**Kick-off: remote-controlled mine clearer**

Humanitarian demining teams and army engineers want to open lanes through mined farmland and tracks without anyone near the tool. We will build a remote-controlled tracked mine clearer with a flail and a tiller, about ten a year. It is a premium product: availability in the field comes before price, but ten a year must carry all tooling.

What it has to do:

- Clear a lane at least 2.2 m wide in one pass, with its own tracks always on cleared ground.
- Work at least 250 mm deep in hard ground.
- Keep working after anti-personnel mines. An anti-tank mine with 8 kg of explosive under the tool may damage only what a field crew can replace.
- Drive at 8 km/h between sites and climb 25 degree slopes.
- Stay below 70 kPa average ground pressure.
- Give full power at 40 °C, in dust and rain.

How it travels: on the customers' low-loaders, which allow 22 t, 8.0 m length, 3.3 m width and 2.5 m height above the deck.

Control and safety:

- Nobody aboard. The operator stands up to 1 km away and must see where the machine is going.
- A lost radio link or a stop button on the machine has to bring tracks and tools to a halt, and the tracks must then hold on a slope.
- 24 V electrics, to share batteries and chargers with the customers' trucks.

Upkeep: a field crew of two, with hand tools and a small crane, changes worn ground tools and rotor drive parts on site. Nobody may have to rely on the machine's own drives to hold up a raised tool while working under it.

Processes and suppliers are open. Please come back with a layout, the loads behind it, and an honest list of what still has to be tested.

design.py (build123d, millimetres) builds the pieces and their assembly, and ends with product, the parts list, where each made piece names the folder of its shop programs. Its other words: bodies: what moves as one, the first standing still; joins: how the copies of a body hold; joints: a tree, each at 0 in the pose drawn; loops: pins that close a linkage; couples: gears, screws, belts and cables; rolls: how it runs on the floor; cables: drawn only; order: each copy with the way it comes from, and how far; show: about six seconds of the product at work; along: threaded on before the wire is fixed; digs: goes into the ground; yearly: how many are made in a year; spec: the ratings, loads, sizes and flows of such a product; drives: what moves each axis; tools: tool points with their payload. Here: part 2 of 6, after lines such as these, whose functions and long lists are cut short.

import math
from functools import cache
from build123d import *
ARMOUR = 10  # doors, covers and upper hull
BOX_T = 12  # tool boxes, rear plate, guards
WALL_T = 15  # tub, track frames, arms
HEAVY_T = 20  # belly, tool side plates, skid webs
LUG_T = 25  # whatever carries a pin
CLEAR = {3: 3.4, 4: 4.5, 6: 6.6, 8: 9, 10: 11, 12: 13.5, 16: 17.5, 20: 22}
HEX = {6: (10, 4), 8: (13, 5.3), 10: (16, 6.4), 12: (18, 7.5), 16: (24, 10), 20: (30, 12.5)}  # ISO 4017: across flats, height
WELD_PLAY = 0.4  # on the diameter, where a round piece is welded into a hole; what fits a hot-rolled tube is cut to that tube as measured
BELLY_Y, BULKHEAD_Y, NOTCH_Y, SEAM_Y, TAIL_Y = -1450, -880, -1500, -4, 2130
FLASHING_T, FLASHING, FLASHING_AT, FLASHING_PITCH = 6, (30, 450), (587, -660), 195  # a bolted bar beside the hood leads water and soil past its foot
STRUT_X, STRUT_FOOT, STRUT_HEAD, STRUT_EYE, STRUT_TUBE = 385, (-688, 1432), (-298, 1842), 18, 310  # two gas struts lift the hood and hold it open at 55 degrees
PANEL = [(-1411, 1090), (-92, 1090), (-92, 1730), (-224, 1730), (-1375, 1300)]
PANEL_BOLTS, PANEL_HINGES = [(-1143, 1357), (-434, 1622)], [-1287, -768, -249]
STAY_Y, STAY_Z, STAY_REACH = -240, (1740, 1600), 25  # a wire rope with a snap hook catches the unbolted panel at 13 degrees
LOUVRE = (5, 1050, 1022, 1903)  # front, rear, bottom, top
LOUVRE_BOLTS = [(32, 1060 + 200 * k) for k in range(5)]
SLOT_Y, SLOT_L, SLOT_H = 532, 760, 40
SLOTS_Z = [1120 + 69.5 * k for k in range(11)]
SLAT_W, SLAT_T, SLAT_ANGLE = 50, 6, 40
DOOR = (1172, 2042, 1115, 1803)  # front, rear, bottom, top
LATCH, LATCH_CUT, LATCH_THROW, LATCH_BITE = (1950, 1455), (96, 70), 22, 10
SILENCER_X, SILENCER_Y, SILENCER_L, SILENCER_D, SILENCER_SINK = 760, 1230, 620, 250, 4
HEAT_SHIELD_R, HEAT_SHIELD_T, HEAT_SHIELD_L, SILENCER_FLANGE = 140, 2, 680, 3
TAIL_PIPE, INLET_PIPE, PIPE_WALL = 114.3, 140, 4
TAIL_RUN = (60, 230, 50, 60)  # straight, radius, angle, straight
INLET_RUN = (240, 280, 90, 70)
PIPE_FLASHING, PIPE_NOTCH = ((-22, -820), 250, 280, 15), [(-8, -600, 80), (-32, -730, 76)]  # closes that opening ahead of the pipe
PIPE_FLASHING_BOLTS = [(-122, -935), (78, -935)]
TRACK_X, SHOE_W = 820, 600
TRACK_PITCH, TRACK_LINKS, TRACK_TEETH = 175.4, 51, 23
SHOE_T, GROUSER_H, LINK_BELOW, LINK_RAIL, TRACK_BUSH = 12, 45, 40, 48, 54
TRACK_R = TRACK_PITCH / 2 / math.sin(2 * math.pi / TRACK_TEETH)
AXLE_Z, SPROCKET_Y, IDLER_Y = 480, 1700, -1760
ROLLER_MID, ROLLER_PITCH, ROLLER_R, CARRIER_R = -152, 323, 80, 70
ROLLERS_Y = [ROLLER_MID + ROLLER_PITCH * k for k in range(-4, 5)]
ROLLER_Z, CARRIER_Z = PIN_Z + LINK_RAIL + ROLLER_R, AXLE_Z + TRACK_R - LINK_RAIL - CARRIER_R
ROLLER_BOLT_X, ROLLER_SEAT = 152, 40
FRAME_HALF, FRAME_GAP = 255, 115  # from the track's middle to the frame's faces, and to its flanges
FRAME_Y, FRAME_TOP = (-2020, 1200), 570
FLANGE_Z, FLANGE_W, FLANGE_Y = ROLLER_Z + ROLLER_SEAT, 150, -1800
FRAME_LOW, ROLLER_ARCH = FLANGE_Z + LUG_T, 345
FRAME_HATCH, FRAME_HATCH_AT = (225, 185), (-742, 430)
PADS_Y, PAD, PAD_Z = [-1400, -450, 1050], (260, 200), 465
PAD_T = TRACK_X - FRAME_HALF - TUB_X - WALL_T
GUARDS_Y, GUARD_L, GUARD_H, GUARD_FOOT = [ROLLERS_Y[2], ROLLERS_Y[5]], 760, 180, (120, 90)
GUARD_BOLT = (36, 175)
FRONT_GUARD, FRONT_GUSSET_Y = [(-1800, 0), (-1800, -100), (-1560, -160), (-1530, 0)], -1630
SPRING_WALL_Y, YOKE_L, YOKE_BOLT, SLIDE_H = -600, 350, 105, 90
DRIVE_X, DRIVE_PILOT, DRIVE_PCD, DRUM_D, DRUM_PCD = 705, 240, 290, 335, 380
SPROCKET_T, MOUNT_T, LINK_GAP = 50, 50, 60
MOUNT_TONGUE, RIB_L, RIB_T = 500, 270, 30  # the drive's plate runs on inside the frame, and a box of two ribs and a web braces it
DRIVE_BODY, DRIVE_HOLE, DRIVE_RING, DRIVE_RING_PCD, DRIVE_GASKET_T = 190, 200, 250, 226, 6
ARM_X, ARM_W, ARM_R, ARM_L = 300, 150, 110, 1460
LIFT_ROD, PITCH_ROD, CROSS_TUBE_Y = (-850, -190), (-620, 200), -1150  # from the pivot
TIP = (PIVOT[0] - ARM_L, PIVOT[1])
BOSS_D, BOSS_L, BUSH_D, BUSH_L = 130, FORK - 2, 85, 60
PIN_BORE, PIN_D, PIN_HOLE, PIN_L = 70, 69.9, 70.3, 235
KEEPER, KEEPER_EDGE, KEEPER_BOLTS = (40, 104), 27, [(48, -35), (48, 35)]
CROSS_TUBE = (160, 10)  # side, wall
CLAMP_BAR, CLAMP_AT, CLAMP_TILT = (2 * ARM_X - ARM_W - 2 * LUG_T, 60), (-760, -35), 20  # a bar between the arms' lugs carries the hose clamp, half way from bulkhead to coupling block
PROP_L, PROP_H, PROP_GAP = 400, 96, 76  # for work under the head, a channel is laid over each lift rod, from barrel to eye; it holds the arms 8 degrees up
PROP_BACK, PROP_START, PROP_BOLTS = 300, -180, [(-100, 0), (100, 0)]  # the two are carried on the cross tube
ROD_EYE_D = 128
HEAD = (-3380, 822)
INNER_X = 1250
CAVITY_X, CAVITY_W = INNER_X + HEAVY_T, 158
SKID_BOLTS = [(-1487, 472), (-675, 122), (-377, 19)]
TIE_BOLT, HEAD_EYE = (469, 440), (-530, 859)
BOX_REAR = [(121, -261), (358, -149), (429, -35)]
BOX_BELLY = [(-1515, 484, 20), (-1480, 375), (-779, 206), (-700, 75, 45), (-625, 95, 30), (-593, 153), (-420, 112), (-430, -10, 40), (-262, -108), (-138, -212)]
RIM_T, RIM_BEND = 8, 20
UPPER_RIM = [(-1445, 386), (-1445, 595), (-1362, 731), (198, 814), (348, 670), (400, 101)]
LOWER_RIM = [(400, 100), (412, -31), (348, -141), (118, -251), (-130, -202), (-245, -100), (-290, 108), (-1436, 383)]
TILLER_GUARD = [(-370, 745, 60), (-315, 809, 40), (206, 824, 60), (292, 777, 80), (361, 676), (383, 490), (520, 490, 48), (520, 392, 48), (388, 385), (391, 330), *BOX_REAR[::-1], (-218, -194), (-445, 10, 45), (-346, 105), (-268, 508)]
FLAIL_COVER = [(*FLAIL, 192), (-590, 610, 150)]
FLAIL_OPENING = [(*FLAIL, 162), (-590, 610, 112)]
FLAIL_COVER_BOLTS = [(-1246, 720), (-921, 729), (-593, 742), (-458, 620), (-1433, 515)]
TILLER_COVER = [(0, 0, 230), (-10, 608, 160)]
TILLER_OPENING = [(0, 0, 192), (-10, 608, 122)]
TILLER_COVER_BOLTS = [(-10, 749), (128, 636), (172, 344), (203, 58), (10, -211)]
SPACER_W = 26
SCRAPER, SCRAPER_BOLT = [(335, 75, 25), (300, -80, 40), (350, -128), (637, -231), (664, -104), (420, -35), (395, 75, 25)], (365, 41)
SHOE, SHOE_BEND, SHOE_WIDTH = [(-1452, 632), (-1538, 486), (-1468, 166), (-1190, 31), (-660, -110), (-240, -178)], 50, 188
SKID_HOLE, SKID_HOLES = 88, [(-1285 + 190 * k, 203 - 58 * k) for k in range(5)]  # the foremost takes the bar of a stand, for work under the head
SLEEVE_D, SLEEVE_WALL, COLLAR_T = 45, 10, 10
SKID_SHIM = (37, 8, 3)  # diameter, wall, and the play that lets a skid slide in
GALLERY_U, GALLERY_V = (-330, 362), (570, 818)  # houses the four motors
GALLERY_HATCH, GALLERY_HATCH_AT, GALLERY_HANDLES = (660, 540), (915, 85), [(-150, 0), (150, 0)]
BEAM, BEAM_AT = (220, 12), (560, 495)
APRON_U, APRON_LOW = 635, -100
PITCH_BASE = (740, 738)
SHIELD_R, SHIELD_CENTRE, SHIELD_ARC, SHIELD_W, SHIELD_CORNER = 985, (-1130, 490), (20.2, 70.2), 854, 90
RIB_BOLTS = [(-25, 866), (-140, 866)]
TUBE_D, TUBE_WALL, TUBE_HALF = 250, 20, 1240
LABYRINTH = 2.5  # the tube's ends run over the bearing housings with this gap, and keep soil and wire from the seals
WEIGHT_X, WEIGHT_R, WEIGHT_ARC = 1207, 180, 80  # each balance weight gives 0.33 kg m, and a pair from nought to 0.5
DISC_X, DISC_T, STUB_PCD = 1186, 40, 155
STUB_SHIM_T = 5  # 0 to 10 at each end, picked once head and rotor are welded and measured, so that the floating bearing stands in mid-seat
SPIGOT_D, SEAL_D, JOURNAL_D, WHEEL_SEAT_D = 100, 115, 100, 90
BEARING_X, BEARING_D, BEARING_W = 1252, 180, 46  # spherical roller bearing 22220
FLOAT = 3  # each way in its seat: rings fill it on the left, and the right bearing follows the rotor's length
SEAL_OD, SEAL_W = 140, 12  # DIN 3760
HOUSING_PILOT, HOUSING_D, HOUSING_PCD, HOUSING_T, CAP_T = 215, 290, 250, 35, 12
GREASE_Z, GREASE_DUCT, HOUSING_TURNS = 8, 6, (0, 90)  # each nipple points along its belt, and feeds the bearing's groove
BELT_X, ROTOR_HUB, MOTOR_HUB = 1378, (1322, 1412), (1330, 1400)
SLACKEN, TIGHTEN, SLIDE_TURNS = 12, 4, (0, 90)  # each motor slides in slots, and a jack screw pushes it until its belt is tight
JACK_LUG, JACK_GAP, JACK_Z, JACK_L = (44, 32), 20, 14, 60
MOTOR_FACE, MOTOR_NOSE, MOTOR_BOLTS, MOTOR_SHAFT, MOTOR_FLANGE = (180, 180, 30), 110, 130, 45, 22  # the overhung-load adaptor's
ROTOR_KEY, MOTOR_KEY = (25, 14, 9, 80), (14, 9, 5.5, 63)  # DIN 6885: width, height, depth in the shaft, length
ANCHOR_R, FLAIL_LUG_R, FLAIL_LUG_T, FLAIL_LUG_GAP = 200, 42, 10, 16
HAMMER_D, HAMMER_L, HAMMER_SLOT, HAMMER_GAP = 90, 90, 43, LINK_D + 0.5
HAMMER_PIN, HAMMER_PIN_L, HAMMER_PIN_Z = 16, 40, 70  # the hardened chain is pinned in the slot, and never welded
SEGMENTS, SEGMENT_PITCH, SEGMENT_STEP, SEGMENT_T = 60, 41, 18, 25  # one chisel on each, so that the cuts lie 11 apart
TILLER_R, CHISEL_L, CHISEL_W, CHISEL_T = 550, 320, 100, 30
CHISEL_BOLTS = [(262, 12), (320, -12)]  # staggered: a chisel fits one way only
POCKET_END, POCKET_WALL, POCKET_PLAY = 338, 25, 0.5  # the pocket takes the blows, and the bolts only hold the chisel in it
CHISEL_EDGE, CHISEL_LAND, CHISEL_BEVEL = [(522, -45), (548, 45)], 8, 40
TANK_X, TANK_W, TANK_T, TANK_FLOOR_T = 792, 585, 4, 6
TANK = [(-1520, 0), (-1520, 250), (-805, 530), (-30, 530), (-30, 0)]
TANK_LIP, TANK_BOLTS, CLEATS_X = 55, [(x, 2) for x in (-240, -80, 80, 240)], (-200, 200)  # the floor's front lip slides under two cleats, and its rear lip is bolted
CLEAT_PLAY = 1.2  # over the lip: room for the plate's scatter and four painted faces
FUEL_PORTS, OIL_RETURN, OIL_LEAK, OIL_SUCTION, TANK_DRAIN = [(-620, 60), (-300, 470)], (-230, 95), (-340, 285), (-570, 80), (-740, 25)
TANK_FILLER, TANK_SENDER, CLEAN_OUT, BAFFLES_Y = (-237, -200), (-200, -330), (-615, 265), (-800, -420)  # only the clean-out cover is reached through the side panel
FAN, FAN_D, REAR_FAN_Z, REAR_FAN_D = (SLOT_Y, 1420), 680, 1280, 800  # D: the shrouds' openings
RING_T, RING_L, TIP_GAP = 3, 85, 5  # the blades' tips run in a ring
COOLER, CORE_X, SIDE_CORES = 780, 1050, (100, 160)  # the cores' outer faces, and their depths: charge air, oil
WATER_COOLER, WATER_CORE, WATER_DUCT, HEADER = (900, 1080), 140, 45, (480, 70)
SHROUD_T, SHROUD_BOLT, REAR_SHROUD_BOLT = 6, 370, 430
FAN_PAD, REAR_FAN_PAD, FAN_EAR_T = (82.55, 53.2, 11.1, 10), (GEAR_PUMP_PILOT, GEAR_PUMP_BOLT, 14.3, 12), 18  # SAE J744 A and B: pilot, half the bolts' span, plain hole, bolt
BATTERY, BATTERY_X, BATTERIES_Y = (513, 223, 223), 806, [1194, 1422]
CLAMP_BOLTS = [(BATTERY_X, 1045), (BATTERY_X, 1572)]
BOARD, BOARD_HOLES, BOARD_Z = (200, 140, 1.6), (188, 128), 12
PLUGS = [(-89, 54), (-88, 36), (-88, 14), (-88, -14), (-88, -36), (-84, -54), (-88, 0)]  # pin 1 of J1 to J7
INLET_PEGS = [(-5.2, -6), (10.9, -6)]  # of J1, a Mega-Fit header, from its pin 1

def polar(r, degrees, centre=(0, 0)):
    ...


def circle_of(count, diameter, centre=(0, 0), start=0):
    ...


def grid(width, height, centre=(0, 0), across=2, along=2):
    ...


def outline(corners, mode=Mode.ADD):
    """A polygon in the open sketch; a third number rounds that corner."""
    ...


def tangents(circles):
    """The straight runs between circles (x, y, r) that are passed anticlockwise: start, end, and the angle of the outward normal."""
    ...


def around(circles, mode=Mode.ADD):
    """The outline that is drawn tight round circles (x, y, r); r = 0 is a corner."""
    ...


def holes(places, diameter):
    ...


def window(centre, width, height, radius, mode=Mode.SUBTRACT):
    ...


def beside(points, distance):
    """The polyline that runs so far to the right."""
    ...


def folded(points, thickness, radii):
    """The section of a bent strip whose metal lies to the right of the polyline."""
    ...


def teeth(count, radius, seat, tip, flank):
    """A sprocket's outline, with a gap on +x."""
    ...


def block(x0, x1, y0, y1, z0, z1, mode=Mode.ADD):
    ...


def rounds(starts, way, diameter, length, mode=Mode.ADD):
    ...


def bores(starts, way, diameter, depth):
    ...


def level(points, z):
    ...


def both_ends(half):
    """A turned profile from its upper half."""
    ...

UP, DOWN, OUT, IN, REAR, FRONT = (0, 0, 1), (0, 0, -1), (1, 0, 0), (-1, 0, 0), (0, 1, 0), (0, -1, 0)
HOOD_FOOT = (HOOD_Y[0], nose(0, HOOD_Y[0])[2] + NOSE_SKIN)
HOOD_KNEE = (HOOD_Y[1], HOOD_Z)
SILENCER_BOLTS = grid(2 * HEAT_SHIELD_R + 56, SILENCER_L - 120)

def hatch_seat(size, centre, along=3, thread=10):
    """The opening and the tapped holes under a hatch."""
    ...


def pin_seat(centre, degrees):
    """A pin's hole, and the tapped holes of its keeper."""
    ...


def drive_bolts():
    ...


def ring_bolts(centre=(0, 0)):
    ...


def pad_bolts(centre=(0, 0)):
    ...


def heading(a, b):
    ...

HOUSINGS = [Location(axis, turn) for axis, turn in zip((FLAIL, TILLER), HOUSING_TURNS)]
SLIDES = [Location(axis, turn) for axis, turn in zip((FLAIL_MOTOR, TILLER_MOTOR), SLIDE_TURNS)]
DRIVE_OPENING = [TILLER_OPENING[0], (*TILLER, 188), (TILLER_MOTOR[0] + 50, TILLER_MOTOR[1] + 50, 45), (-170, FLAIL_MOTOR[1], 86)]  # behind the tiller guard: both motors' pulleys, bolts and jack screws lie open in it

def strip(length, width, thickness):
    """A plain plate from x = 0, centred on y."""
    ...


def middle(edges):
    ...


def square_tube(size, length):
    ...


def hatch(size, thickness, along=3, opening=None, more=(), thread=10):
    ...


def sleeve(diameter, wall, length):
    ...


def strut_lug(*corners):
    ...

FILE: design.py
def make_strut_bracket():
    wall = BULKHEAD_Y + WALL_T - STRUT_FOOT[0]
    return strut_lug((wall, 100), (wall, -30))


def make_hood_lug():
    rise = (HOOD_KNEE[1] - HOOD_FOOT[1]) / (HOOD_KNEE[0] - HOOD_FOOT[0])
    return strut_lug(*[(y, HOOD_FOOT[1] + rise * (STRUT_HEAD[0] + y - HOOD_FOOT[0]) - STRUT_HEAD[1]) for y in (70, -40)])


def make_side_panel():
    with BuildPart() as plate:
        with BuildSketch():
            outline([(*corner, 8) for corner in PANEL])
            holes(PANEL_BOLTS, CLEAR[10])
        extrude(amount=ARMOUR)
    return plate.part


def make_stay_eye():
    with BuildPart() as eye:
        with BuildSketch():
            around([(0, -20, 0), (STAY_REACH, 0, 14), (0, 20, 0)])
            holes([(STAY_REACH, 0)], 12)
        extrude(amount=RIM_T)
    return eye.part


def make_louvre_door():
    with BuildPart() as plate:
        with BuildSketch():
            window(middle(LOUVRE), LOUVRE[1] - LOUVRE[0], LOUVRE[3] - LOUVRE[2], 8, Mode.ADD)
            for z in SLOTS_Z:
                window((SLOT_Y, z), SLOT_L, SLOT_H, 5)
            holes(LOUVRE_BOLTS, CLEAR[10])
        extrude(amount=ARMOUR)
    return plate.part


def make_louvre_slat():
    return strip(SLAT_W, SLOT_L + 20, SLAT_T)


def latch_bolts(centre=(0, 0)):
    return grid(LATCH_CUT[0] + 18, LATCH_CUT[1] + 16, centre)


def make_rear_door():
    with BuildPart() as plate:
        with BuildSketch():
            window(middle(DOOR), DOOR[1] - DOOR[0], DOOR[3] - DOOR[2], 8, Mode.ADD)
            window(LATCH, *LATCH_CUT, 5)
            holes(latch_bolts(LATCH), 6)
        extrude(amount=ARMOUR)
    return plate.part


ARCH_LEAN, ARCH_DROP, ARCH_EDGE = math.radians(10), SILENCER_SINK + SILENCER_FLANGE, HEAT_SHIELD_R + 48
ARCH_TOP = HEAT_SHIELD_R / math.sin(ARCH_LEAN) - ARCH_DROP
ARCH_FOOT = ARCH_TOP * math.tan(ARCH_LEAN)
ARCH, ARCH_RADII = [(ARCH_EDGE, 0), (ARCH_FOOT, 0), (0, ARCH_TOP), (-ARCH_FOOT, 0), (-ARCH_EDGE, 0)], [4, HEAT_SHIELD_R, 4]


def make_heat_shield():
    """A rolled arch between two flanges, which lie on y = 0."""
    with BuildPart() as shield:
        with BuildSketch():
            folded(ARCH, HEAT_SHIELD_T, ARCH_RADII)
        extrude(amount=HEAT_SHIELD_L / 2, both=True)
        bores([(x, 0, z) for x, z in SILENCER_BOLTS], REAR, CLEAR[10], HEAT_SHIELD_T)
    return shield.part


def pipe(diameter, run):
    """It starts along z and bends toward x."""
    first, radius, angle, last = run
    with BuildPart() as tube:
        with BuildLine(Plane.XZ):
            Line((0, 0), (0, first))
            bend = JernArc((0, first), (0, 1), radius, -angle)
            Line(bend @ 1, bend @ 1 + (bend % 1) * last)
        with BuildSketch():
            Circle(diameter / 2)
            Circle(diameter / 2 - PIPE_WALL, mode=Mode.SUBTRACT)
        sweep()
    return tube.part


def make_tail_pipe():
    return pipe(TAIL_PIPE, TAIL_RUN)


def make_inlet_pipe():
    return pipe(INLET_PIPE, INLET_RUN)


def make_pipe_flashing():
    with BuildPart() as plate:
        with BuildSketch():
            window(*PIPE_FLASHING, Mode.ADD)
            around(PIPE_NOTCH, Mode.SUBTRACT)
            holes(PIPE_FLASHING_BOLTS, CLEAR[10])
        extrude(amount=FLASHING_T)
    return plate.part


# ---- Tanks and trays

TANK_BEND, NECK_HOLE, SUCTION_HOLE, SOCKET_HOLE, CLEAN_OUT_HOLE = 6, 70, 130, 35, 260


def make_tank_floor():
    with BuildPart() as plate:
        with BuildSketch():
            window((0, (TANK[0][0] + TANK[-1][0]) / 2), TANK_W + 16, TANK[-1][0] - TANK[0][0] + 2 * TANK_LIP, 15, Mode.ADD)
            holes(TANK_BOLTS, CLEAR[10])
        extrude(amount=TANK_FLOOR_T)
    return plate.part


def tank_shell(side):
    half = TANK_W / 2 - TANK_T
    with BuildPart() as shell:
        with BuildSketch():
            folded(TANK, TANK_T, [TANK_BEND] * 3)
        extrude(amount=half, both=True)
        bores([(TANK_FILLER[1], TANK[2][1], side * TANK_FILLER[0])], FRONT, NECK_HOLE, TANK_T)
        bores([(TANK_SENDER[1], TANK[2][1], side * TANK_SENDER[0])], FRONT, SOCKET_HOLE, TANK_T)
    return shell.part


def make_fuel_tank_shell():
    return tank_shell(1)


def make_oil_tank_shell():
    return tank_shell(-1)


def tank_side(*patterns):
    with BuildPart() as plate:
        with BuildSketch():
            outline([(y, max(z, 0)) for y, z in beside(TANK, -5)])
            for places, diameter in patterns:
                holes(places, diameter)
        extrude(amount=TANK_T)
    return plate.part


def make_tank_outer_side():
    return tank_side(([CLEAN_OUT], CLEAN_OUT_HOLE))


def make_tank_inner_side():
    return tank_side((FUEL_PORTS, NECK_HOLE), ([TANK_DRAIN], SOCKET_HOLE))


def make_oil_tank_inner_side():
    """Return oil and leak oil each come back under the surface, and pass a baffle on their way to the suction port."""
    return tank_side(([OIL_RETURN, OIL_LEAK], NECK_HOLE), ([OIL_SUCTION], SUCTION_HOLE), ([TANK_DRAIN], SOCKET_HOLE))


def make_tank_cleat():
    """Its throat lies at the origin, and opens toward +x."""
    gap = TANK_FLOOR_T + CLEAT_PLAY
    with BuildPart() as cleat:
        with BuildSketch():
            outline([(-60, 0), (0, 0), (0, gap), (25, gap), (40, gap + 5), (40, 40, 12), (-60, 40, 25)])
        extrude(amount=BOX_T)
    return cleat.part


def make_tank_baffle():
    half = TANK_W / 2 - TANK_T
    with BuildPart() as plate:
        with BuildSketch():
            outline([(-half + 60, 0), (half - 60, 0), (half, 60), (half, 420), (-half, 420), (-half, 60)])
            holes([(-150, 220), (0, 220), (150, 220)], 80)
        extrude(amount=TANK_T)
    return plate.part


def shroud(size, opening, pad, corner):
    pilot, bolt, _, thread = pad
    with BuildPart() as plate:
        with BuildSketch():
            RectangleRounded(*size, 10)
            Circle(opening / 2, mode=Mode.SUBTRACT)
            Circle(bolt + 37)
            for angle in (45, 135):
                Rectangle(opening + 10, 50, rotation=angle)
            holes([(0, 0)], pilot + 0.3)
            holes(circle_of(2, 2 * bolt), CLEAR[thread])
            holes(grid(2 * corner, 2 * corner), CLEAR[12])
        extrude(amount=SHROUD_T)
    return plate.part


def make_fan_shroud():
    return shroud((COOLER, COOLER), FAN_D, FAN_PAD, SHROUD_BOLT)


def make_rear_fan_shroud():
    return shroud(WATER_COOLER, REAR_FAN_D, REAR_FAN_PAD, REAR_SHROUD_BOLT)


def make_fan_ring():
    return sleeve(FAN_D + 2 * RING_T, RING_T, RING_L)


def make_rear_fan_ring():
    return sleeve(REAR_FAN_D + 2 * RING_T, RING_T, RING_L)


TRAY_HALF = BATTERY[0] / 2 + TANK_BEND + TANK_T
TRAY, TRAY_L = [(TRAY_HALF, 50), (TRAY_HALF, 0), (-TRAY_HALF, 0), (-TRAY_HALF, 50)], 2 * BATTERY[1] + TANK_T + 2


def make_battery_tray():
    with BuildPart() as tray:
        with BuildSketch():
            folded(TRAY, TANK_T, [TANK_BEND] * 2)
        extrude(amount=TRAY_L / 2, both=True)
    return tray.part


def make_battery_stop():
    return strip(40, 400, TANK_T)


def make_battery_clamp():
    span = CLAMP_BOLTS[1][1] - CLAMP_BOLTS[0][1]
    with BuildPart() as bar:
        with BuildSketch():
            SlotCenterToCenter(span, 50, rotation=90)
            holes([(0, -span / 2), (0, span / 2)], CLEAR[10])
        extrude(amount=ARMOUR)
    return bar.part


def make_controller_board():
    with BuildPart() as board:
        with BuildSketch():
            Rectangle(*BOARD[:2])
            holes(grid(*BOARD_HOLES), 3.2)
            with Locations(PLUGS[0]):
                holes(INLET_PEGS, 3)
        extrude(amount=BOARD[2])
    return board.part


# ---- Track frames

def frame_side(outer):
    with BuildPart() as plate:
        with BuildSketch():
            outline([(FLANGE_Y, FRAME_LOW), (FRAME_Y[1], FRAME_LOW), (FRAME_Y[1], FRAME_TOP), (FRAME_Y[0], FRAME_TOP), (FRAME_Y[0], 365)])
            if outer:
                window(FRAME_HATCH_AT, FRAME_HATCH[0] - 70, FRAME_HATCH[1] - 70, 20)
                holes(frame_hatch_bolts(FRAME_HATCH_AT), 12)
        extrude(amount=WALL_T)
    return plate.part


def frame_hatch_bolts(centre=(0, 0)):
    return grid(FRAME_HATCH[0] - 40, FRAME_HATCH[1] - 40, centre)


def make_frame_outer_side():
    return frame_side(True)


def make_frame_inner_side():
    return frame_side(False)


def make_frame_top():
    with BuildPart() as plate:
        with BuildSketch():
            half = [(FRAME_GAP, IDLER_Y + 340, 30), (FRAME_GAP, FRAME_Y[0]), (FRAME_HALF, FRAME_Y[0]), (FRAME_HALF, FRAME_Y[1])]
            outline(half + [(-x, *rest) for x, *rest in half[::-1]])
        extrude(amount=BOX_T)
    return plate.part


def roller_bolts():
    return [(ROLLER_BOLT_X, y + s * 45) for y in ROLLERS_Y for s in (-1, 1)]


def guard_feet():
    return [y + s * ROLLER_PITCH / 2 for y in GUARDS_Y for s in (-1, 1)]


def guard_bolts():
    return [(GUARD_BOLT[1], y + s * GUARD_BOLT[0]) for y in guard_feet() for s in (-1, 1)]


def make_frame_flange():
    with BuildPart() as bar:
        with BuildSketch():
            outline([(FRAME_GAP, FLANGE_Y), (FRAME_GAP + FLANGE_W, FLANGE_Y), (FRAME_GAP + FLANGE_W, FRAME_Y[1]), (FRAME_GAP, FRAME_Y[1])])
            holes(roller_bolts() + guard_bolts(), 16)
        extrude(amount=LUG_T)
    return bar.part


def arched(half, bottom, top):
    """A plate across the frame that clears the rollers."""
    side = [(FRAME_GAP, ROLLER_ARCH, 15), (FRAME_GAP, bottom), (half, bottom), (half, top)]
    return side + [(-x, *rest) for x, *rest in side[::-1]]


def make_frame_end():
    """The drive's plate passes through its slot."""
    near, far, top = DRIVE_X - MOUNT_T - TRACK_X, DRIVE_X - TRACK_X, FRAME_TOP + BOX_T
    with BuildPart() as plate:
        with BuildSketch():
            outline([(FRAME_GAP, ROLLER_ARCH, 15), (FRAME_GAP, FLANGE_Z), (FRAME_HALF, FLANGE_Z), (FRAME_HALF, top), (far + 50, top), (far + 25, top + 18), (near - 25, top + 18), (near - 50, top),
                     (-FRAME_HALF, top), (-FRAME_HALF, FLANGE_Z), (far, FLANGE_Z), (far, FRAME_LOW), (near, FRAME_LOW), (near, FRAME_TOP), (far, FRAME_TOP), (far, ROLLER_ARCH)])
        extrude(amount=WALL_T)
    return plate.part


def make_spring_wall():
    with BuildPart() as plate:
        with BuildSketch():
            outline(arched(FRAME_HALF - WALL_T, FRAME_LOW, FRAME_TOP))
            holes([(-YOKE_BOLT, AXLE_Z), (YOKE_BOLT, AXLE_Z)], CLEAR[16])
        extrude(amount=HEAVY_T)
    return plate.part


def make_idler_rail():
    return strip(450, 100, LUG_T)


def make_frame_pad():
    with BuildPart() as pad:
        with BuildSketch():
            RectangleRounded(*PAD, 30)
            holes(pad_bolts(), 20)
        extrude(amount=PAD_T)
    return pad.part


MOUNT_BORE = DRIVE_PILOT + 0.3


def make_drive_mount():
    end, low, high = FRAME_Y[1] + WALL_T - SPROCKET_Y, FRAME_LOW - AXLE_Z, FRAME_TOP - AXLE_Z
    with BuildPart() as plate:
        with BuildSketch():
            around([(end, low, 0), (0, 0, 200), (end, high, 0)])
            outline([(end - MOUNT_TONGUE, low), (end, low), (end, high), (end - MOUNT_TONGUE, high)])
            holes([(0, 0)], MOUNT_BORE)
            holes(drive_bolts(), CLEAR[16])
        extrude(amount=MOUNT_T)
    return plate.part


RIB_W = DRIVE_X - MOUNT_T - TRACK_X + FRAME_HALF


def make_mount_rib():
    with BuildPart() as rib:
        with BuildSketch():
            outline([(0, 0), (0, RIB_L), (-30, RIB_L), (-RIB_W, 20), (-RIB_W, 0)])
        extrude(amount=RIB_T)
    return rib.part


WEB_ENDS = [(WALL_T - RIB_W, 0), (0, RIB_L - 10)]  # of its inner face


def make_mount_web():
    return strip(math.dist(*WEB_ENDS), FRAME_TOP - FRAME_LOW - 2 * RIB_T, BOX_T)


def drive_ring(bore, thickness):
    with BuildPart() as ring:
        with BuildSketch():
            Circle(DRIVE_RING / 2)
            holes([(0, 0)], bore)
            holes(ring_bolts(), CLEAR[8])
        extrude(amount=thickness)
    return ring.part


def make_drive_gasket():
    """It is stretched over the track motor's body, and shuts the tub's hole."""
    return drive_ring(DRIVE_BODY - 1, DRIVE_GASKET_T)


def make_drive_ring():
    return drive_ring(DRIVE_HOLE, RIM_T)


def make_carrier_bracket():
    height = CARRIER_Z - FRAME_TOP - BOX_T
    with BuildPart() as bracket:
        with BuildSketch():
            outline([(-100, -height), (100, -height), (55, -height + 50, 60), (48, 36, 35), (-48, 36, 35), (-55, -height + 50, 60)])
            holes([(0, 0)], CLEAR[16])
        extrude(amount=HEAVY_T)
    return bracket.part


FRAME_BOSS = [(0, 0), (42, 0), (42, 11), (39, 14), (0, 14)]


def turned(profile):
    with BuildPart() as part:
        with BuildSketch(Plane.XZ):
            outline(profile)
        revolve(axis=Axis.Z)
    return part.part


def make_frame_boss():
    return turned(FRAME_BOSS)


def make_frame_hatch():
    with BuildPart() as plate:
        with BuildSketch():
            RectangleRounded(*FRAME_HATCH, 10)
            holes(frame_hatch_bolts(), CLEAR[12])
        extrude(amount=ARMOUR)
    return plate.part


def make_roller_guard():
    half, notch, deep = GUARD_L / 2, 72, 85
    with BuildPart() as plate:
        with BuildSketch():
            side = [(notch, -deep, 20), (notch, 0), (ROLLER_PITCH - notch, 0), (ROLLER_PITCH - notch, -deep, 20), (half, -deep), (half, -GUARD_H, 20)]
            outline(side + [(-y, *rest) for y, *rest in side[::-1]])
        extrude(amount=BOX_T)
    return plate.part


def make_front_guard():
    with BuildPart() as plate:
        with BuildSketch():
            outline(FRONT_GUARD)
        extrude(amount=BOX_T)
    return plate.part


def make_guard_gusset():
    with BuildPart() as gusset:
        with BuildSketch():
            outline([(0, 0), (0, -135), (12, -135), (80, -12), (80, 0)])
        extrude(amount=BOX_T)
    return gusset.part


def make_guard_foot():
    with BuildPart() as foot:
        with BuildSketch():
            Rectangle(GUARD_FOOT[1], GUARD_FOOT[0], align=(Align.MIN, Align.CENTER))
            holes([(GUARD_BOLT[1] - FRAME_GAP - BOX_T, s * GUARD_BOLT[0]) for s in (-1, 1)], CLEAR[16])
        extrude(amount=BOX_T)
    return foot.part


SPROCKET_TEETH, SPROCKET_BORE = (TRACK_TEETH, TRACK_R, TRACK_BUSH / 2 + 0.15, 12, 22), DRUM_D + 0.2


def make_sprocket():
    with BuildPart() as wheel:
        with BuildSketch():
            teeth(*SPROCKET_TEETH)
            holes([(0, 0)], SPROCKET_BORE)
            holes(circle_of(12, DRUM_PCD), CLEAR[16])
        extrude(amount=SPROCKET_T)
    return wheel.part


# ---- Lift arms

def make_arm_cheek():
    with BuildPart() as plate:
        with BuildSketch():
            around([(0, 0, ARM_R), (-ARM_L, 0, ARM_R)])
            holes([(0, 0), (-ARM_L, 0)], BOSS_D + WELD_PLAY)
        extrude(amount=WALL_T)
    return plate.part


def make_arm_chord():
    return strip(ARM_L, ARM_W - 2 * WALL_T, WALL_T)


def make_arm_lug():
    with BuildPart() as plate:
        with BuildSketch():
            around([(*LIFT_ROD, 82), (-470, -90, 0), (-430, 90, 0), (*PITCH_ROD, 82), (-1000, 90, 0), (-1030, -90, 0)])
            pin_seat(LIFT_ROD, 90)
            pin_seat(PITCH_ROD, -90)
        extrude(amount=LUG_T)
    return plate.part


BOSS_BORE = 80
ARM_BOSS = both_ends([(BOSS_D / 2, BOSS_L / 2 - 1), (BOSS_D / 2 - 1, BOSS_L / 2), (BUSH_D / 2 + 1, BOSS_L / 2), (BUSH_D / 2, BOSS_L / 2 - 1), (BUSH_D / 2, BOSS_L / 2 - BUSH_L), (BOSS_BORE / 2, BOSS_L / 2 - BUSH_L)])


def make_arm_boss():
    return turned(ARM_BOSS)


PROP_SEATS = [((s * CROSS_TUBE[0] / 2, 0, x), (-s, 0, 0)) for s in (-1, 1) for x, _ in PROP_BOLTS]


def make_cross_tube():
    with BuildPart() as tube:
        add(square_tube(CROSS_TUBE, 2 * ARM_X - ARM_W))
        for start, way in PROP_SEATS:
            bores([start], way, 10, CROSS_TUBE[1])
    return tube.part


def make_clamp_bar():
    return strip(*CLAMP_BAR, ARMOUR)


def make_prop_cheek():
    """Its square end stands on the barrel, and its saddle takes the rod's eye."""
    with BuildPart() as plate:
        with BuildSketch():
            Rectangle(PROP_L - 46, PROP_H, align=(Align.MIN, Align.CENTER))
            holes([(PROP_L, 0)], ROD_EYE_D)
        extrude(amount=ARMOUR)
    return plate.part


def make_prop_back():
    with BuildPart() as plate:
        with BuildSketch():
            Rectangle(PROP_BACK, PROP_GAP)
            holes(PROP_BOLTS, CLEAR[10])
        extrude(amount=ARMOUR)
    return plate.part


PIN = [(0, 0), (PIN_D / 2 - 2, 0), (PIN_D / 2, 2), (PIN_D / 2, PIN_L - 6), (PIN_D / 2 - 3, PIN_L), (0, PIN_L)]
PIN_SLOT, KEEPER_FLAT = (14.5, 25.5), KEEPER_EDGE - 0.2


def make_pin():
    with BuildPart() as pin:
        add(turned(PIN))
        block(KEEPER_FLAT, PIN_D, -PIN_D, PIN_D, *PIN_SLOT, Mode.SUBTRACT)
    return pin.part

def make_keeper():
    with BuildPart() as plate:
        with BuildSketch():
            window((KEEPER_EDGE + KEEPER[0] / 2, 0), *KEEPER, 8, Mode.ADD)
            holes(KEEPER_BOLTS, CLEAR[12])
        extrude(amount=ARMOUR)
    return plate.part


# ---- Tool frame

def motor_bolts():
    return grid(MOTOR_BOLTS, MOTOR_BOLTS)


def housing_bolts():
    return circle_of(6, HOUSING_PCD, start=30)


def guard_screws():
    """On the middle line of the guard's spacer, two on each long side."""
    runs = tangents([(u, v, r + SPACER_W / 2) for u, v, r in DRIVE_OPENING])
    (low, high, _), (top, _, normal) = runs[1], runs[3]
    return [low, high, top, polar(320, normal + 90, top)]


def make_tool_side():
    beam_low, beam_rear = BEAM_AT[1] - BEAM[0] / 2 - 12, BEAM_AT[0] + BEAM[0] / 2 + 12
    top = [(beam_rear, beam_low), (beam_rear, beam_low + BEAM[0] + 24), (GALLERY_U[1] + 12, 700), (GALLERY_U[1] + 12, 828), (50, 828), (10, 902, 30), (-175, 902, 30), (-182, 828), (-284, 828), (-394, 840, 60), (-525, 915, 35), (-681, 790), (-1455, 738, 20), (-1432, 625)]
    with BuildPart() as plate:
        with BuildSketch():
            outline(BOX_BELLY + BOX_REAR + [(APRON_U + ARMOUR + 15, APRON_LOW - 12)] + top)
            holes([HEAD_EYE], 48)
            holes([(-1412, 704)], 30)
            holes(SKID_BOLTS + [TIE_BOLT, RIB_BOLTS[0]], 20)
            with Locations(*HOUSINGS):
                holes([(0, 0)], HOUSING_PILOT + 0.8)
                holes(housing_bolts(), 16)
            with Locations(*[slide * Pos((TIGHTEN - SLACKEN) / 2, 0) for slide in SLIDES]):
                SlotCenterToCenter(SLACKEN + TIGHTEN, MOTOR_NOSE + 0.8, mode=Mode.SUBTRACT)
                with Locations(*motor_bolts()):
                    SlotCenterToCenter(SLACKEN + TIGHTEN, HEAVY_T, mode=Mode.SUBTRACT)
        extrude(amount=HEAVY_T)
    return plate.part


def make_box_side():
    top = [(388, 395), (505, 400, 36), (505, 480, 36), (378, 485), (359, 676), (204, 823), (-1370, 741), (-1438, 617)]
    with BuildPart() as plate:
        with BuildSketch():
            outline(BOX_BELLY + BOX_REAR + top)
            around(FLAIL_OPENING, Mode.SUBTRACT)
            around(DRIVE_OPENING, Mode.SUBTRACT)
            holes(FLAIL_COVER_BOLTS, 10)
            holes(SKID_BOLTS + [TIE_BOLT], CLEAR[20])
        extrude(amount=BOX_T)
    return plate.part


def bent_strip(points, thickness, radius, width):
    with BuildPart() as band:
        with BuildSketch():
            folded(points, thickness, [radius] * len(points))
        extrude(amount=width / 2, both=True)
    return band.part


def make_upper_rim():
    return bent_strip(UPPER_RIM, RIM_T, RIM_BEND, CAVITY_W)


def make_lower_rim():
    return bent_strip(LOWER_RIM, RIM_T, RIM_BEND, CAVITY_W)


def make_guard_spacer():
    with BuildPart() as ring:
        with BuildSketch():
            around([(u, v, r + SPACER_W) for u, v, r in DRIVE_OPENING])
            around(DRIVE_OPENING, Mode.SUBTRACT)
            holes(guard_screws(), 8)
        extrude(amount=HEAVY_T)
    return ring.part


SUNK_HEAD = 17.92  # ISO 10642 M8


def guard_blank():
    with BuildPart() as plate:
        with BuildSketch():
            outline(TILLER_GUARD)
            around(TILLER_OPENING, Mode.SUBTRACT)
            holes(TILLER_COVER_BOLTS + [SCRAPER_BOLT], 10)
            holes([SKID_BOLTS[2], TIE_BOLT], CLEAR[20])
            holes(guard_screws(), CLEAR[8])
        extrude(amount=BOX_T)
    return plate.part


def make_tiller_guard():
    """It is unbolted, with its cover, to change or tighten a belt."""
    with BuildPart() as plate:
        add(guard_blank())
        with Locations(*[Plane((u, v, z), z_dir=way) for u, v in guard_screws() for z, way in ((BOX_T, UP), (0, DOWN))]):
            CounterSinkHole(CLEAR[8] / 2, SUNK_HEAD / 2, BOX_T, 90)  # from both faces, so that one plate serves either side
    return plate.part


def make_motor_slide():
    """It clamps a motor to the side plate, and covers the slots."""
    with BuildPart() as plate:
        with BuildSketch():
            RectangleRounded(*MOTOR_FACE)
            holes([(0, 0)], MOTOR_NOSE + 0.8)
            holes(motor_bolts(), CLEAR[16])
        extrude(amount=HEAVY_T)
    return plate.part


def make_jack_lug():
    with BuildPart() as lug:
        with BuildSketch():
            half, height = JACK_LUG[0] / 2, JACK_LUG[1]
            outline([(-half, 0), (half, 0), (half, height, 10), (-half, height, 10)])
            holes([(0, JACK_Z)], 12)
        extrude(amount=HEAVY_T)
    return lug.part


def make_ear_spacer():
    return sleeve(SLEEVE_D, SLEEVE_WALL, HEAVY_T)


def make_tie_sleeve():
    return sleeve(SLEEVE_D, SLEEVE_WALL, CAVITY_W)


def make_skid_sleeve():
    return sleeve(SLEEVE_D, SLEEVE_WALL, CAVITY_W - SKID_SHIM[2])


EAR_COLLAR = [(11, 0), (40, 0), (40, COLLAR_T - 4), (36, COLLAR_T), (11, COLLAR_T)]


def make_ear_collar():
    return turned(EAR_COLLAR)


def cover(shape, bolts):
    with BuildPart() as plate:
        with BuildSketch():
            around(shape)
            holes(bolts, CLEAR[10])
        extrude(amount=ARMOUR)
    return plate.part


def make_flail_cover():
    return cover(FLAIL_COVER, FLAIL_COVER_BOLTS)


def make_tiller_cover():
    return cover(TILLER_COVER, TILLER_COVER_BOLTS)


def make_hinge_strap():
    with BuildPart() as strap:
        with BuildSketch():
            around([(-14, 0, 0), (14, 0, 0), (0, 120, 6)])
        extrude(amount=RIM_T)
    return strap.part


def make_scraper():
    with BuildPart() as plate:
        with BuildSketch():
            outline(SCRAPER)
            holes([SCRAPER_BOLT], CLEAR[10])
        extrude(amount=ARMOUR)
    return plate.part


def make_skid_shoe():
    return bent_strip(SHOE[::-1], ARMOUR, SHOE_BEND, SHOE_WIDTH)


def make_skid_web():
    sole = beside(SHOE[::-1], ARMOUR)[::-1]
    with BuildPart() as plate:
        with BuildSketch():
            outline([polar(25, heading(*sole[:2]), sole[0]), *[(*corner, SHOE_BEND) for corner in sole[1:-1]], sole[-1], (-275, -95), (-312, 95), (-1450, 369), (-1450, 590)])
            holes(SKID_HOLES, SKID_HOLE)
            holes(SKID_BOLTS, SLEEVE_D + WELD_PLAY)
        extrude(amount=HEAVY_T)
    return plate.part


def make_skid_stay():
    foot_a, foot_b = beside(SHOE[::-1], ARMOUR)[:2]
    heel, toe = (polar(d, heading(foot_a, foot_b), foot_a) for d in (40, 150))
    with BuildPart() as plate:
        with BuildSketch():
            around([(*SKID_BOLTS[1], 38), (*toe, 0), (*heel, 0)])
            holes([SKID_BOLTS[1]], SLEEVE_D + WELD_PLAY)
        extrude(amount=BOX_T)
    return plate.part


GALLERY_H = GALLERY_V[1] - GALLERY_V[0] - ARMOUR - BOX_T
GALLERY_MID = GALLERY_V[0] + ARMOUR + GALLERY_H / 2
COUPLER_BOLTS = grid(320, 120)


def make_gallery_floor():
    return strip(BEAM_AT[0] - BEAM[0] / 2 - GALLERY_U[0], 2 * INNER_X, ARMOUR)


def make_gallery_front():
    return strip(GALLERY_H, 2 * INNER_X, BOX_T)


def make_gallery_rear():
    with BuildPart() as plate:
        with BuildSketch():
            Rectangle(2 * INNER_X, GALLERY_H)
            window((0, 0), 280, 150, 20)
            holes(COUPLER_BOLTS, 12)
        extrude(amount=BOX_T)
    return plate.part


def make_gallery_top():
    with BuildPart() as plate:
        with BuildSketch():
            outline([(-INNER_X, GALLERY_U[0]), (INNER_X, GALLERY_U[0]), (INNER_X, GALLERY_U[1]), (-INNER_X, GALLERY_U[1])])
            for side in (-1, 1):
                hatch_seat(GALLERY_HATCH, (side * GALLERY_HATCH_AT[0], GALLERY_HATCH_AT[1]))
        extrude(amount=BOX_T)
    return plate.part


def make_gallery_hatch():
    return hatch(GALLERY_HATCH, ARMOUR)


def make_cross_beam():
    return square_tube(BEAM, 2 * INNER_X)


def make_apron():
    return strip(BEAM_AT[1] - BEAM[0] / 2 - APRON_LOW, 2 * INNER_X, ARMOUR)


HEAD_TIP = (TIP[0] - HEAD[0], TIP[1] - HEAD[1])


def make_head_lug():
    rear, top = BEAM_AT[0] + BEAM[0] / 2, BEAM_AT[1] + BEAM[0] / 2
    with BuildPart() as plate:
        with BuildSketch():
            around([(rear, top - BEAM[0] + 20, 0), (*HEAD_TIP, 100), (*PITCH_BASE, 82), (GALLERY_U[1], 800, 0), (GALLERY_U[1], top, 0), (rear, top, 0)])
            pin_seat(HEAD_TIP, 90)
            pin_seat(PITCH_BASE, -90)
        extrude(amount=LUG_T)
    return plate.part


def make_shield_panel():
    """Rolled about z, from +x; its two upper corners are cut off square to the plate."""
    span = SHIELD_ARC[1] - SHIELD_ARC[0]
    with BuildPart() as panel:
        with BuildSketch(Plane.XZ):
            with Locations((SHIELD_R + ARMOUR / 2, 0)):
                Rectangle(ARMOUR, SHIELD_W)
        revolve(axis=Axis.Z, revolution_arc=span)
        corner = Plane(polar(SHIELD_R, span), Vector(0, 1).rotate(Axis.Z, span - 2.6), Vector(1, 0).rotate(Axis.Z, span - 2.6))
        with BuildSketch(corner):
            for s in (-1, 1):
                outline([(10, s * (SHIELD_W / 2 - SHIELD_CORNER - 10)), (10, s * (SHIELD_W / 2 + 10)), (-SHIELD_CORNER - 10, s * (SHIELD_W / 2 + 10))])
        extrude(amount=50, both=True, mode=Mode.SUBTRACT)
    return panel.part


def shield_rib(bolts):
    back = SHIELD_R + ARMOUR
    with BuildPart() as rib:
        with BuildSketch():
            outline([(-230, 834), (5, 834), (12, 890, 25), (-174, 1049, 600), (-349, 1202, 900), polar(back + 8, 55, SHIELD_CENTRE), polar(back - 20, 55, SHIELD_CENTRE), (-400, 1000)])
            holes([SHIELD_CENTRE], 2 * back)
            outline([(-205, 925, 10), (-115, 935, 12), (-335, 1150, 5)], Mode.SUBTRACT)
            holes(bolts, CLEAR[20])
        extrude(amount=BOX_T)
    return rib.part


def make_end_rib():
    return shield_rib(RIB_BOLTS[:1])


def make_middle_rib():
    return shield_rib(RIB_BOLTS)


def make_rib_lug():
    with BuildPart() as lug:
        with BuildSketch():
            outline([(-182, GALLERY_V[1]), (50, GALLERY_V[1]), (10, 902, 30), (-175, 902, 30)])
            holes(RIB_BOLTS, 20)
        extrude(amount=HEAVY_T)
    return lug.part


# ---- Rotors. Turned pieces have z along the axis, outward, from the end disc's face

def make_rotor_tube():
    return sleeve(TUBE_D, TUBE_WALL, 2 * TUBE_HALF)


DISC_R = TUBE_D / 2 - TUBE_WALL - WELD_PLAY / 2
DISC_BORE, SPIGOT_L, SPIGOT_SEAT = 96, 25, 28
END_DISC = [(DISC_BORE / 2, -DISC_T), (DISC_R - 2, -DISC_T), (DISC_R, -DISC_T + 2), (DISC_R, 0), (SPIGOT_D / 2 + 1, 0), (SPIGOT_D / 2, -1), (SPIGOT_D / 2, -SPIGOT_SEAT), (DISC_BORE / 2, -SPIGOT_SEAT)]
STUB_FLANGE_D, STUB_FLANGE_T = 184, 22
JOURNAL_Z, SEAT_Z, STUB_END = BEARING_X - DISC_X, BEARING_X + BEARING_W - 1 - DISC_X, ROTOR_HUB[1] - 2 - DISC_X
STUB = [(0, -SPIGOT_L), (SPIGOT_D / 2 - 1, -SPIGOT_L), (SPIGOT_D / 2 - 0.05, 1 - SPIGOT_L), (SPIGOT_D / 2 - 0.05, 0), (STUB_FLANGE_D / 2, 0), (STUB_FLANGE_D / 2, STUB_FLANGE_T), (SEAL_D / 2, STUB_FLANGE_T), (SEAL_D / 2, JOURNAL_Z - 3), (SEAL_D / 2 - 1, JOURNAL_Z),
        (JOURNAL_D / 2 + 0.01, JOURNAL_Z), (JOURNAL_D / 2 + 0.01, SEAT_Z - 1), (JOURNAL_D / 2 - 1, SEAT_Z), (WHEEL_SEAT_D / 2 - 0.02, SEAT_Z), (WHEEL_SEAT_D / 2 - 0.02, STUB_END - 1), (WHEEL_SEAT_D / 2 - 1, STUB_END), (0, STUB_END)]
KEY_Z, END_BOLTS, END_THREAD = STUB_END - 45, circle_of(3, 52, start=60), 24  # three bolts off the axis, so that the rotor can't undo them


def make_end_disc():
    with BuildPart() as disc:
        add(turned(END_DISC))
        bores(level(circle_of(8, STUB_PCD), 0), DOWN, 16, DISC_T)
    return disc.part


def make_stub_shim():
    with BuildPart() as shim:
        with BuildSketch():
            Circle(STUB_FLANGE_D / 2)
            holes([(0, 0)], SPIGOT_D + 1)
            holes(circle_of(8, STUB_PCD), CLEAR[16])
        extrude(amount=STUB_SHIM_T)
    return shim.part


def key_pocket(key, shaft, z):
    width, _, depth, length = key
    with BuildSketch(Plane((shaft / 2 - depth, 0, z), UP, OUT)) as pocket:
        SlotOverall(length, width)
    return pocket.sketch


def make_stub_shaft():
    with BuildPart() as shaft:
        add(turned(STUB))
        bores(level(circle_of(8, STUB_PCD), 0), UP, CLEAR[16], STUB_FLANGE_T)
        bores(level(END_BOLTS, STUB_END), DOWN, 12, END_THREAD)
        extrude(key_pocket(ROTOR_KEY, WHEEL_SEAT_D, KEY_Z), ROTOR_KEY[1], mode=Mode.SUBTRACT)
    return shaft.part


# The housing stands on the side plate's outer face, and its cap on the housing's, each at its own z = 0
SHOULDER_Z, GUARD_Z = BEARING_X - FLOAT - CAVITY_X, -39
NIPPLE_SEAT, NIPPLE_DEEP = (HOUSING_D / 2, 0, GREASE_Z), 8
NOSE_R = TUBE_D / 2 - TUBE_WALL - LABYRINTH
HOUSING = [(SEAL_D / 2 + 1, GUARD_Z), (NOSE_R - 1, GUARD_Z), (NOSE_R, GUARD_Z + 1), (NOSE_R, -HEAVY_T), (HOUSING_PILOT / 2 - 1, -HEAVY_T), (HOUSING_PILOT / 2, 1 - HEAVY_T),
           (HOUSING_PILOT / 2, 0), (HOUSING_D / 2, 0), (HOUSING_D / 2, HOUSING_T), (BEARING_D / 2 + 1, HOUSING_T), (BEARING_D / 2, HOUSING_T - 1),
           (BEARING_D / 2, SHOULDER_Z), (BEARING_D / 2 - 8, SHOULDER_Z), (BEARING_D / 2 - 8, SHOULDER_Z - 2), (SEAL_OD / 2 + 1, SHOULDER_Z - 2), (SEAL_OD / 2, SHOULDER_Z - 3), (SEAL_OD / 2, GUARD_Z + 4), (SEAL_D / 2 + 1, GUARD_Z + 4)]
CAP_Z = SHOULDER_Z + BEARING_W + 2 * FLOAT + 0.2 - HOUSING_T
CAP = [(SEAL_OD / 2, -2), (BEARING_D / 2 - 8, -2), (BEARING_D / 2 - 8, CAP_Z), (BEARING_D / 2 - 0.6, CAP_Z), (BEARING_D / 2 - 0.1, CAP_Z + 0.5), (BEARING_D / 2 - 0.1, 0), (HOUSING_D / 2, 0), (HOUSING_D / 2, CAP_T), (SEAL_D / 2 + 1, CAP_T), (SEAL_D / 2 + 1, SEAL_W - 2), (SEAL_OD / 2, SEAL_W - 2)]


def make_bearing_housing():
    with BuildPart() as housing:
        add(turned(HOUSING))
        bores(level(housing_bolts(), 0), UP, CLEAR[16], HOUSING_T)
        bores([NIPPLE_SEAT], IN, GREASE_DUCT, (HOUSING_D - BEARING_D) / 2 + 2)
        bores([NIPPLE_SEAT], IN, 10, NIPPLE_DEEP)
    return housing.part


def make_bearing_cap():
    with BuildPart() as cap:
        add(turned(CAP))
        bores(level(housing_bolts(), 0), UP, CLEAR[16], CAP_T)
    return cap.part


LOCATING_RING = (BEARING_D - 0.6, 7, FLOAT)  # diameter, wall, thickness
SEAL_SLEEVE_L, SEAL_SLEEVE_R = ROTOR_HUB[0] - BEARING_X - BEARING_W, WHEEL_SEAT_D / 2 + 0.03
SEAL_LEAD = 3  # at both ends, so that the cap's seal slides on unharmed whichever way round the sleeve is fitted
SEAL_SLEEVE = [(SEAL_SLEEVE_R, 0), (SEAL_D / 2 - 1, 0), (SEAL_D / 2, SEAL_LEAD), (SEAL_D / 2, SEAL_SLEEVE_L - SEAL_LEAD), (SEAL_D / 2 - 1, SEAL_SLEEVE_L), (SEAL_SLEEVE_R, SEAL_SLEEVE_L)]


def make_locating_ring():
    return sleeve(*LOCATING_RING)


def make_seal_sleeve():
    return turned(SEAL_SLEEVE)


def end_washer(diameter, bolts, thread):
    with BuildPart() as washer:
        with BuildSketch():
            Circle(diameter / 2)
            holes(bolts, CLEAR[thread])
        extrude(amount=ARMOUR)
    return washer.part


def make_rotor_washer():
    return end_washer(120, END_BOLTS, 12)


def make_motor_washer():
    return end_washer(66, [(0, 0)], 16)


def make_balance_weight():
    with BuildPart() as weight:
        with BuildSketch():
            Circle(WEIGHT_R)
            outline([(0, 0), polar(2 * WEIGHT_R, -WEIGHT_ARC / 2), polar(2 * WEIGHT_R, WEIGHT_ARC / 2)], Mode.INTERSECT)
            holes([(0, 0)], TUBE_D)
        extrude(amount=LUG_T)
    return weight.part


def make_flail_lug():
    with BuildPart() as lug:
        with BuildSketch():
            around([(90, -FLAIL_LUG_R - 4, 0), (ANCHOR_R, 0, FLAIL_LUG_R), (90, FLAIL_LUG_R + 4, 0)])
            holes([(0, 0)], TUBE_D)
            holes([(ANCHOR_R, 0)], CLEAR[16])
        extrude(amount=FLAIL_LUG_T)
    return lug.part


HAMMER_RIM = 7  # the dies part here
HAMMER = [(0, 0), (HAMMER_D / 2 - 5, 0, 3), (HAMMER_D / 2, HAMMER_RIM), (HAMMER_D / 2 - 5, 13, 3), (25, 17, 12), (19, HAMMER_L, 3), (0, HAMMER_L)]


def make_hammer():
    """A mushroom with a wedge-shaped rim; the chain's last link hangs on a pin in its slot."""
    with BuildPart() as hammer:
        add(turned(HAMMER))
        block(-HAMMER_D, HAMMER_D, -HAMMER_GAP / 2, HAMMER_GAP / 2, HAMMER_L - HAMMER_SLOT, HAMMER_L, Mode.SUBTRACT)
        bores([(0, -HAMMER_D / 2, HAMMER_PIN_Z)], REAR, HAMMER_PIN, HAMMER_D)
    return hammer.part


CHISEL_ROOT, POCKET_HALF = TILLER_R - CHISEL_L, CHISEL_W / 2 + POCKET_PLAY + POCKET_WALL


def make_tiller_segment():
    """It straddles the tube, and carries one chisel."""
    side = [(70, 85), (88, 108), (CHISEL_ROOT - POCKET_WALL, POCKET_HALF + 9), (POCKET_END + 10, POCKET_HALF + 9, 15)]
    with BuildPart() as plate:
        with BuildSketch():
            outline([(x, -y, *rest) for x, y, *rest in side] + side[::-1])
            holes([(0, 0)], TUBE_D)
            holes(CHISEL_BOLTS, 20)
        extrude(amount=SEGMENT_T)
    return plate.part


def make_chisel_pocket():
    floor, half = CHISEL_ROOT - POCKET_PLAY, POCKET_HALF - POCKET_WALL
    side = [(floor, half, CHISEL_CORNER), (POCKET_END, half), (POCKET_END, POCKET_HALF), (floor - POCKET_WALL, POCKET_HALF, 30)]
    with BuildPart() as plate:
        with BuildSketch():
            outline(side + [(x, -y, *rest) for x, y, *rest in side[::-1]])
        extrude(amount=HEAVY_T)
    return plate.part


CHISEL_CORNER = 15


def chisel_blank(stock=0):
    """It cuts toward +y. stock: left on the shank's root and flanks, which are milled to fit the pocket."""
    half, (heel, point) = CHISEL_W / 2, CHISEL_EDGE
    flank = [(CHISEL_ROOT - stock, half + stock, CHISEL_CORNER + stock)] + [(POCKET_END - 15, half + stock), (POCKET_END, half)] * bool(stock)
    with BuildPart() as chisel:
        with BuildSketch():
            outline([*[(x, -y, *rest) for x, y, *rest in flank], (375, -half, 250), (480, -80, 50), heel, point, (525, 48), (465, 8, 60), (362, half, 120), *flank[::-1]])
            holes(CHISEL_BOLTS, CLEAR[20])
        extrude(amount=CHISEL_T)
    return chisel.part


def make_chisel():
    """The outer edge is ground to a bevel."""
    heel, point = CHISEL_EDGE
    run = (CHISEL_T - CHISEL_LAND) / math.tan(math.radians(CHISEL_BEVEL))
    with BuildPart() as chisel:
        add(chisel_blank())
        along = (Vector(point) - Vector(heel)).normalized()
        with BuildSketch(Plane(point, (-along.Y, along.X, 0), along)):
            outline([(0, CHISEL_LAND), (run, CHISEL_T), (-5, CHISEL_T), (-5, CHISEL_LAND)])
        extrude(amount=200, both=True, mode=Mode.SUBTRACT)
    return chisel.part


# ---- Standard parts

def hex_bolt(thread, length, head=None):
    flats, height = head or HEX[thread]
    with BuildPart() as bolt:
        with BuildSketch():
            RegularPolygon(flats / 2, 6, major_radius=False)
        extrude(amount=height)
        rounds([(0, 0, 0)], DOWN, thread, length)
    return bolt.part


def cap_screw(thread, length, head, height):
    with BuildPart() as screw:
        rounds([(0, 0, 0)], UP, head, height)
        rounds([(0, 0, 0)], DOWN, thread, length)
        with BuildSketch(Plane.XY.offset(height)):
            RegularPolygon(0.5 * thread, 6)
        extrude(amount=-0.55 * height, mode=Mode.SUBTRACT)
    return screw.part


def sunk_screw(thread, length, head):
    with BuildPart() as screw:
        add(turned([(0, -length), (thread / 2, -length), (thread / 2, (thread - head) / 2), (head / 2, 0), (0, 0)]))
        with BuildSketch():
            RegularPolygon(0.3 * thread, 6, major_radius=False)
        extrude(amount=-0.4 * thread, mode=Mode.SUBTRACT)
    return screw.part


def make_jack_nut():
    with BuildPart() as nut:
        with BuildSketch():
            RegularPolygon(HEX[12][0] / 2, 6, major_radius=False)
            Circle(6, mode=Mode.SUBTRACT)
        extrude(amount=10.8)
    return nut.part


def make_grease_nipple():
    """DIN 71412 A, M10 x 1."""
    thread, hexagon, bead = 5.5, 3, 3.25
    with BuildPart() as nipple:
        Cylinder(5, thread, align=(Align.CENTER, Align.CENTER, Align.MAX))
        chamfer(nipple.edges().group_by(Axis.Z)[0], 0.6)
        with BuildSketch():
            RegularPolygon(5.5, 6, major_radius=False, rotation=30)
        extrude(amount=hexagon)
        with BuildSketch(Plane.XZ.shift_origin((0, 0, hexagon))):
            Polygon((0, 0), (3, 0), (2.45, 1.4), (2.45, 2.8), (bead, 3.8), (bead, 4.9), (1.6, 7.5), (0, 7.5), align=None)
        revolve(axis=Axis.Z)
        with Locations((0, 0, hexagon + 7.5)):
            Cylinder(1, 1, mode=Mode.SUBTRACT)
            with Locations((0, 0, -0.9)):
                Sphere(0.9)  # the ball that closes it
        bores([(0, 0, -thread)], UP, 2.5, thread + hexagon)
    return nipple.part


def lock_nut(thread):
    body, collar, height = {10: (8.4, 15, 11.4), 12: (10.8, 16.9, 14.4), 16: (14.8, 22, 19.6)}[thread]
    with BuildPart() as nut:
        with BuildSketch():
            RegularPolygon(HEX[thread][0] / 2, 6, major_radius=False)
        extrude(amount=body)
        rounds([(0, 0, 0)], UP, collar, height)
        bores([(0, 0, 0)], UP, thread, height)
    return nut.part


def make_hammer_pin():
    r, half = HAMMER_PIN / 2, HAMMER_PIN_L / 2
    return turned(both_ends([(r, half - 3), (r - 0.6, half), (r / 2, half)]))


def parallel_key(key):
    width, height, _, length = key
    with BuildPart() as bar:
        with BuildSketch(Plane((0, 0, 0), UP, OUT)):
            SlotOverall(length, width)
        extrude(amount=height)
    return bar.part
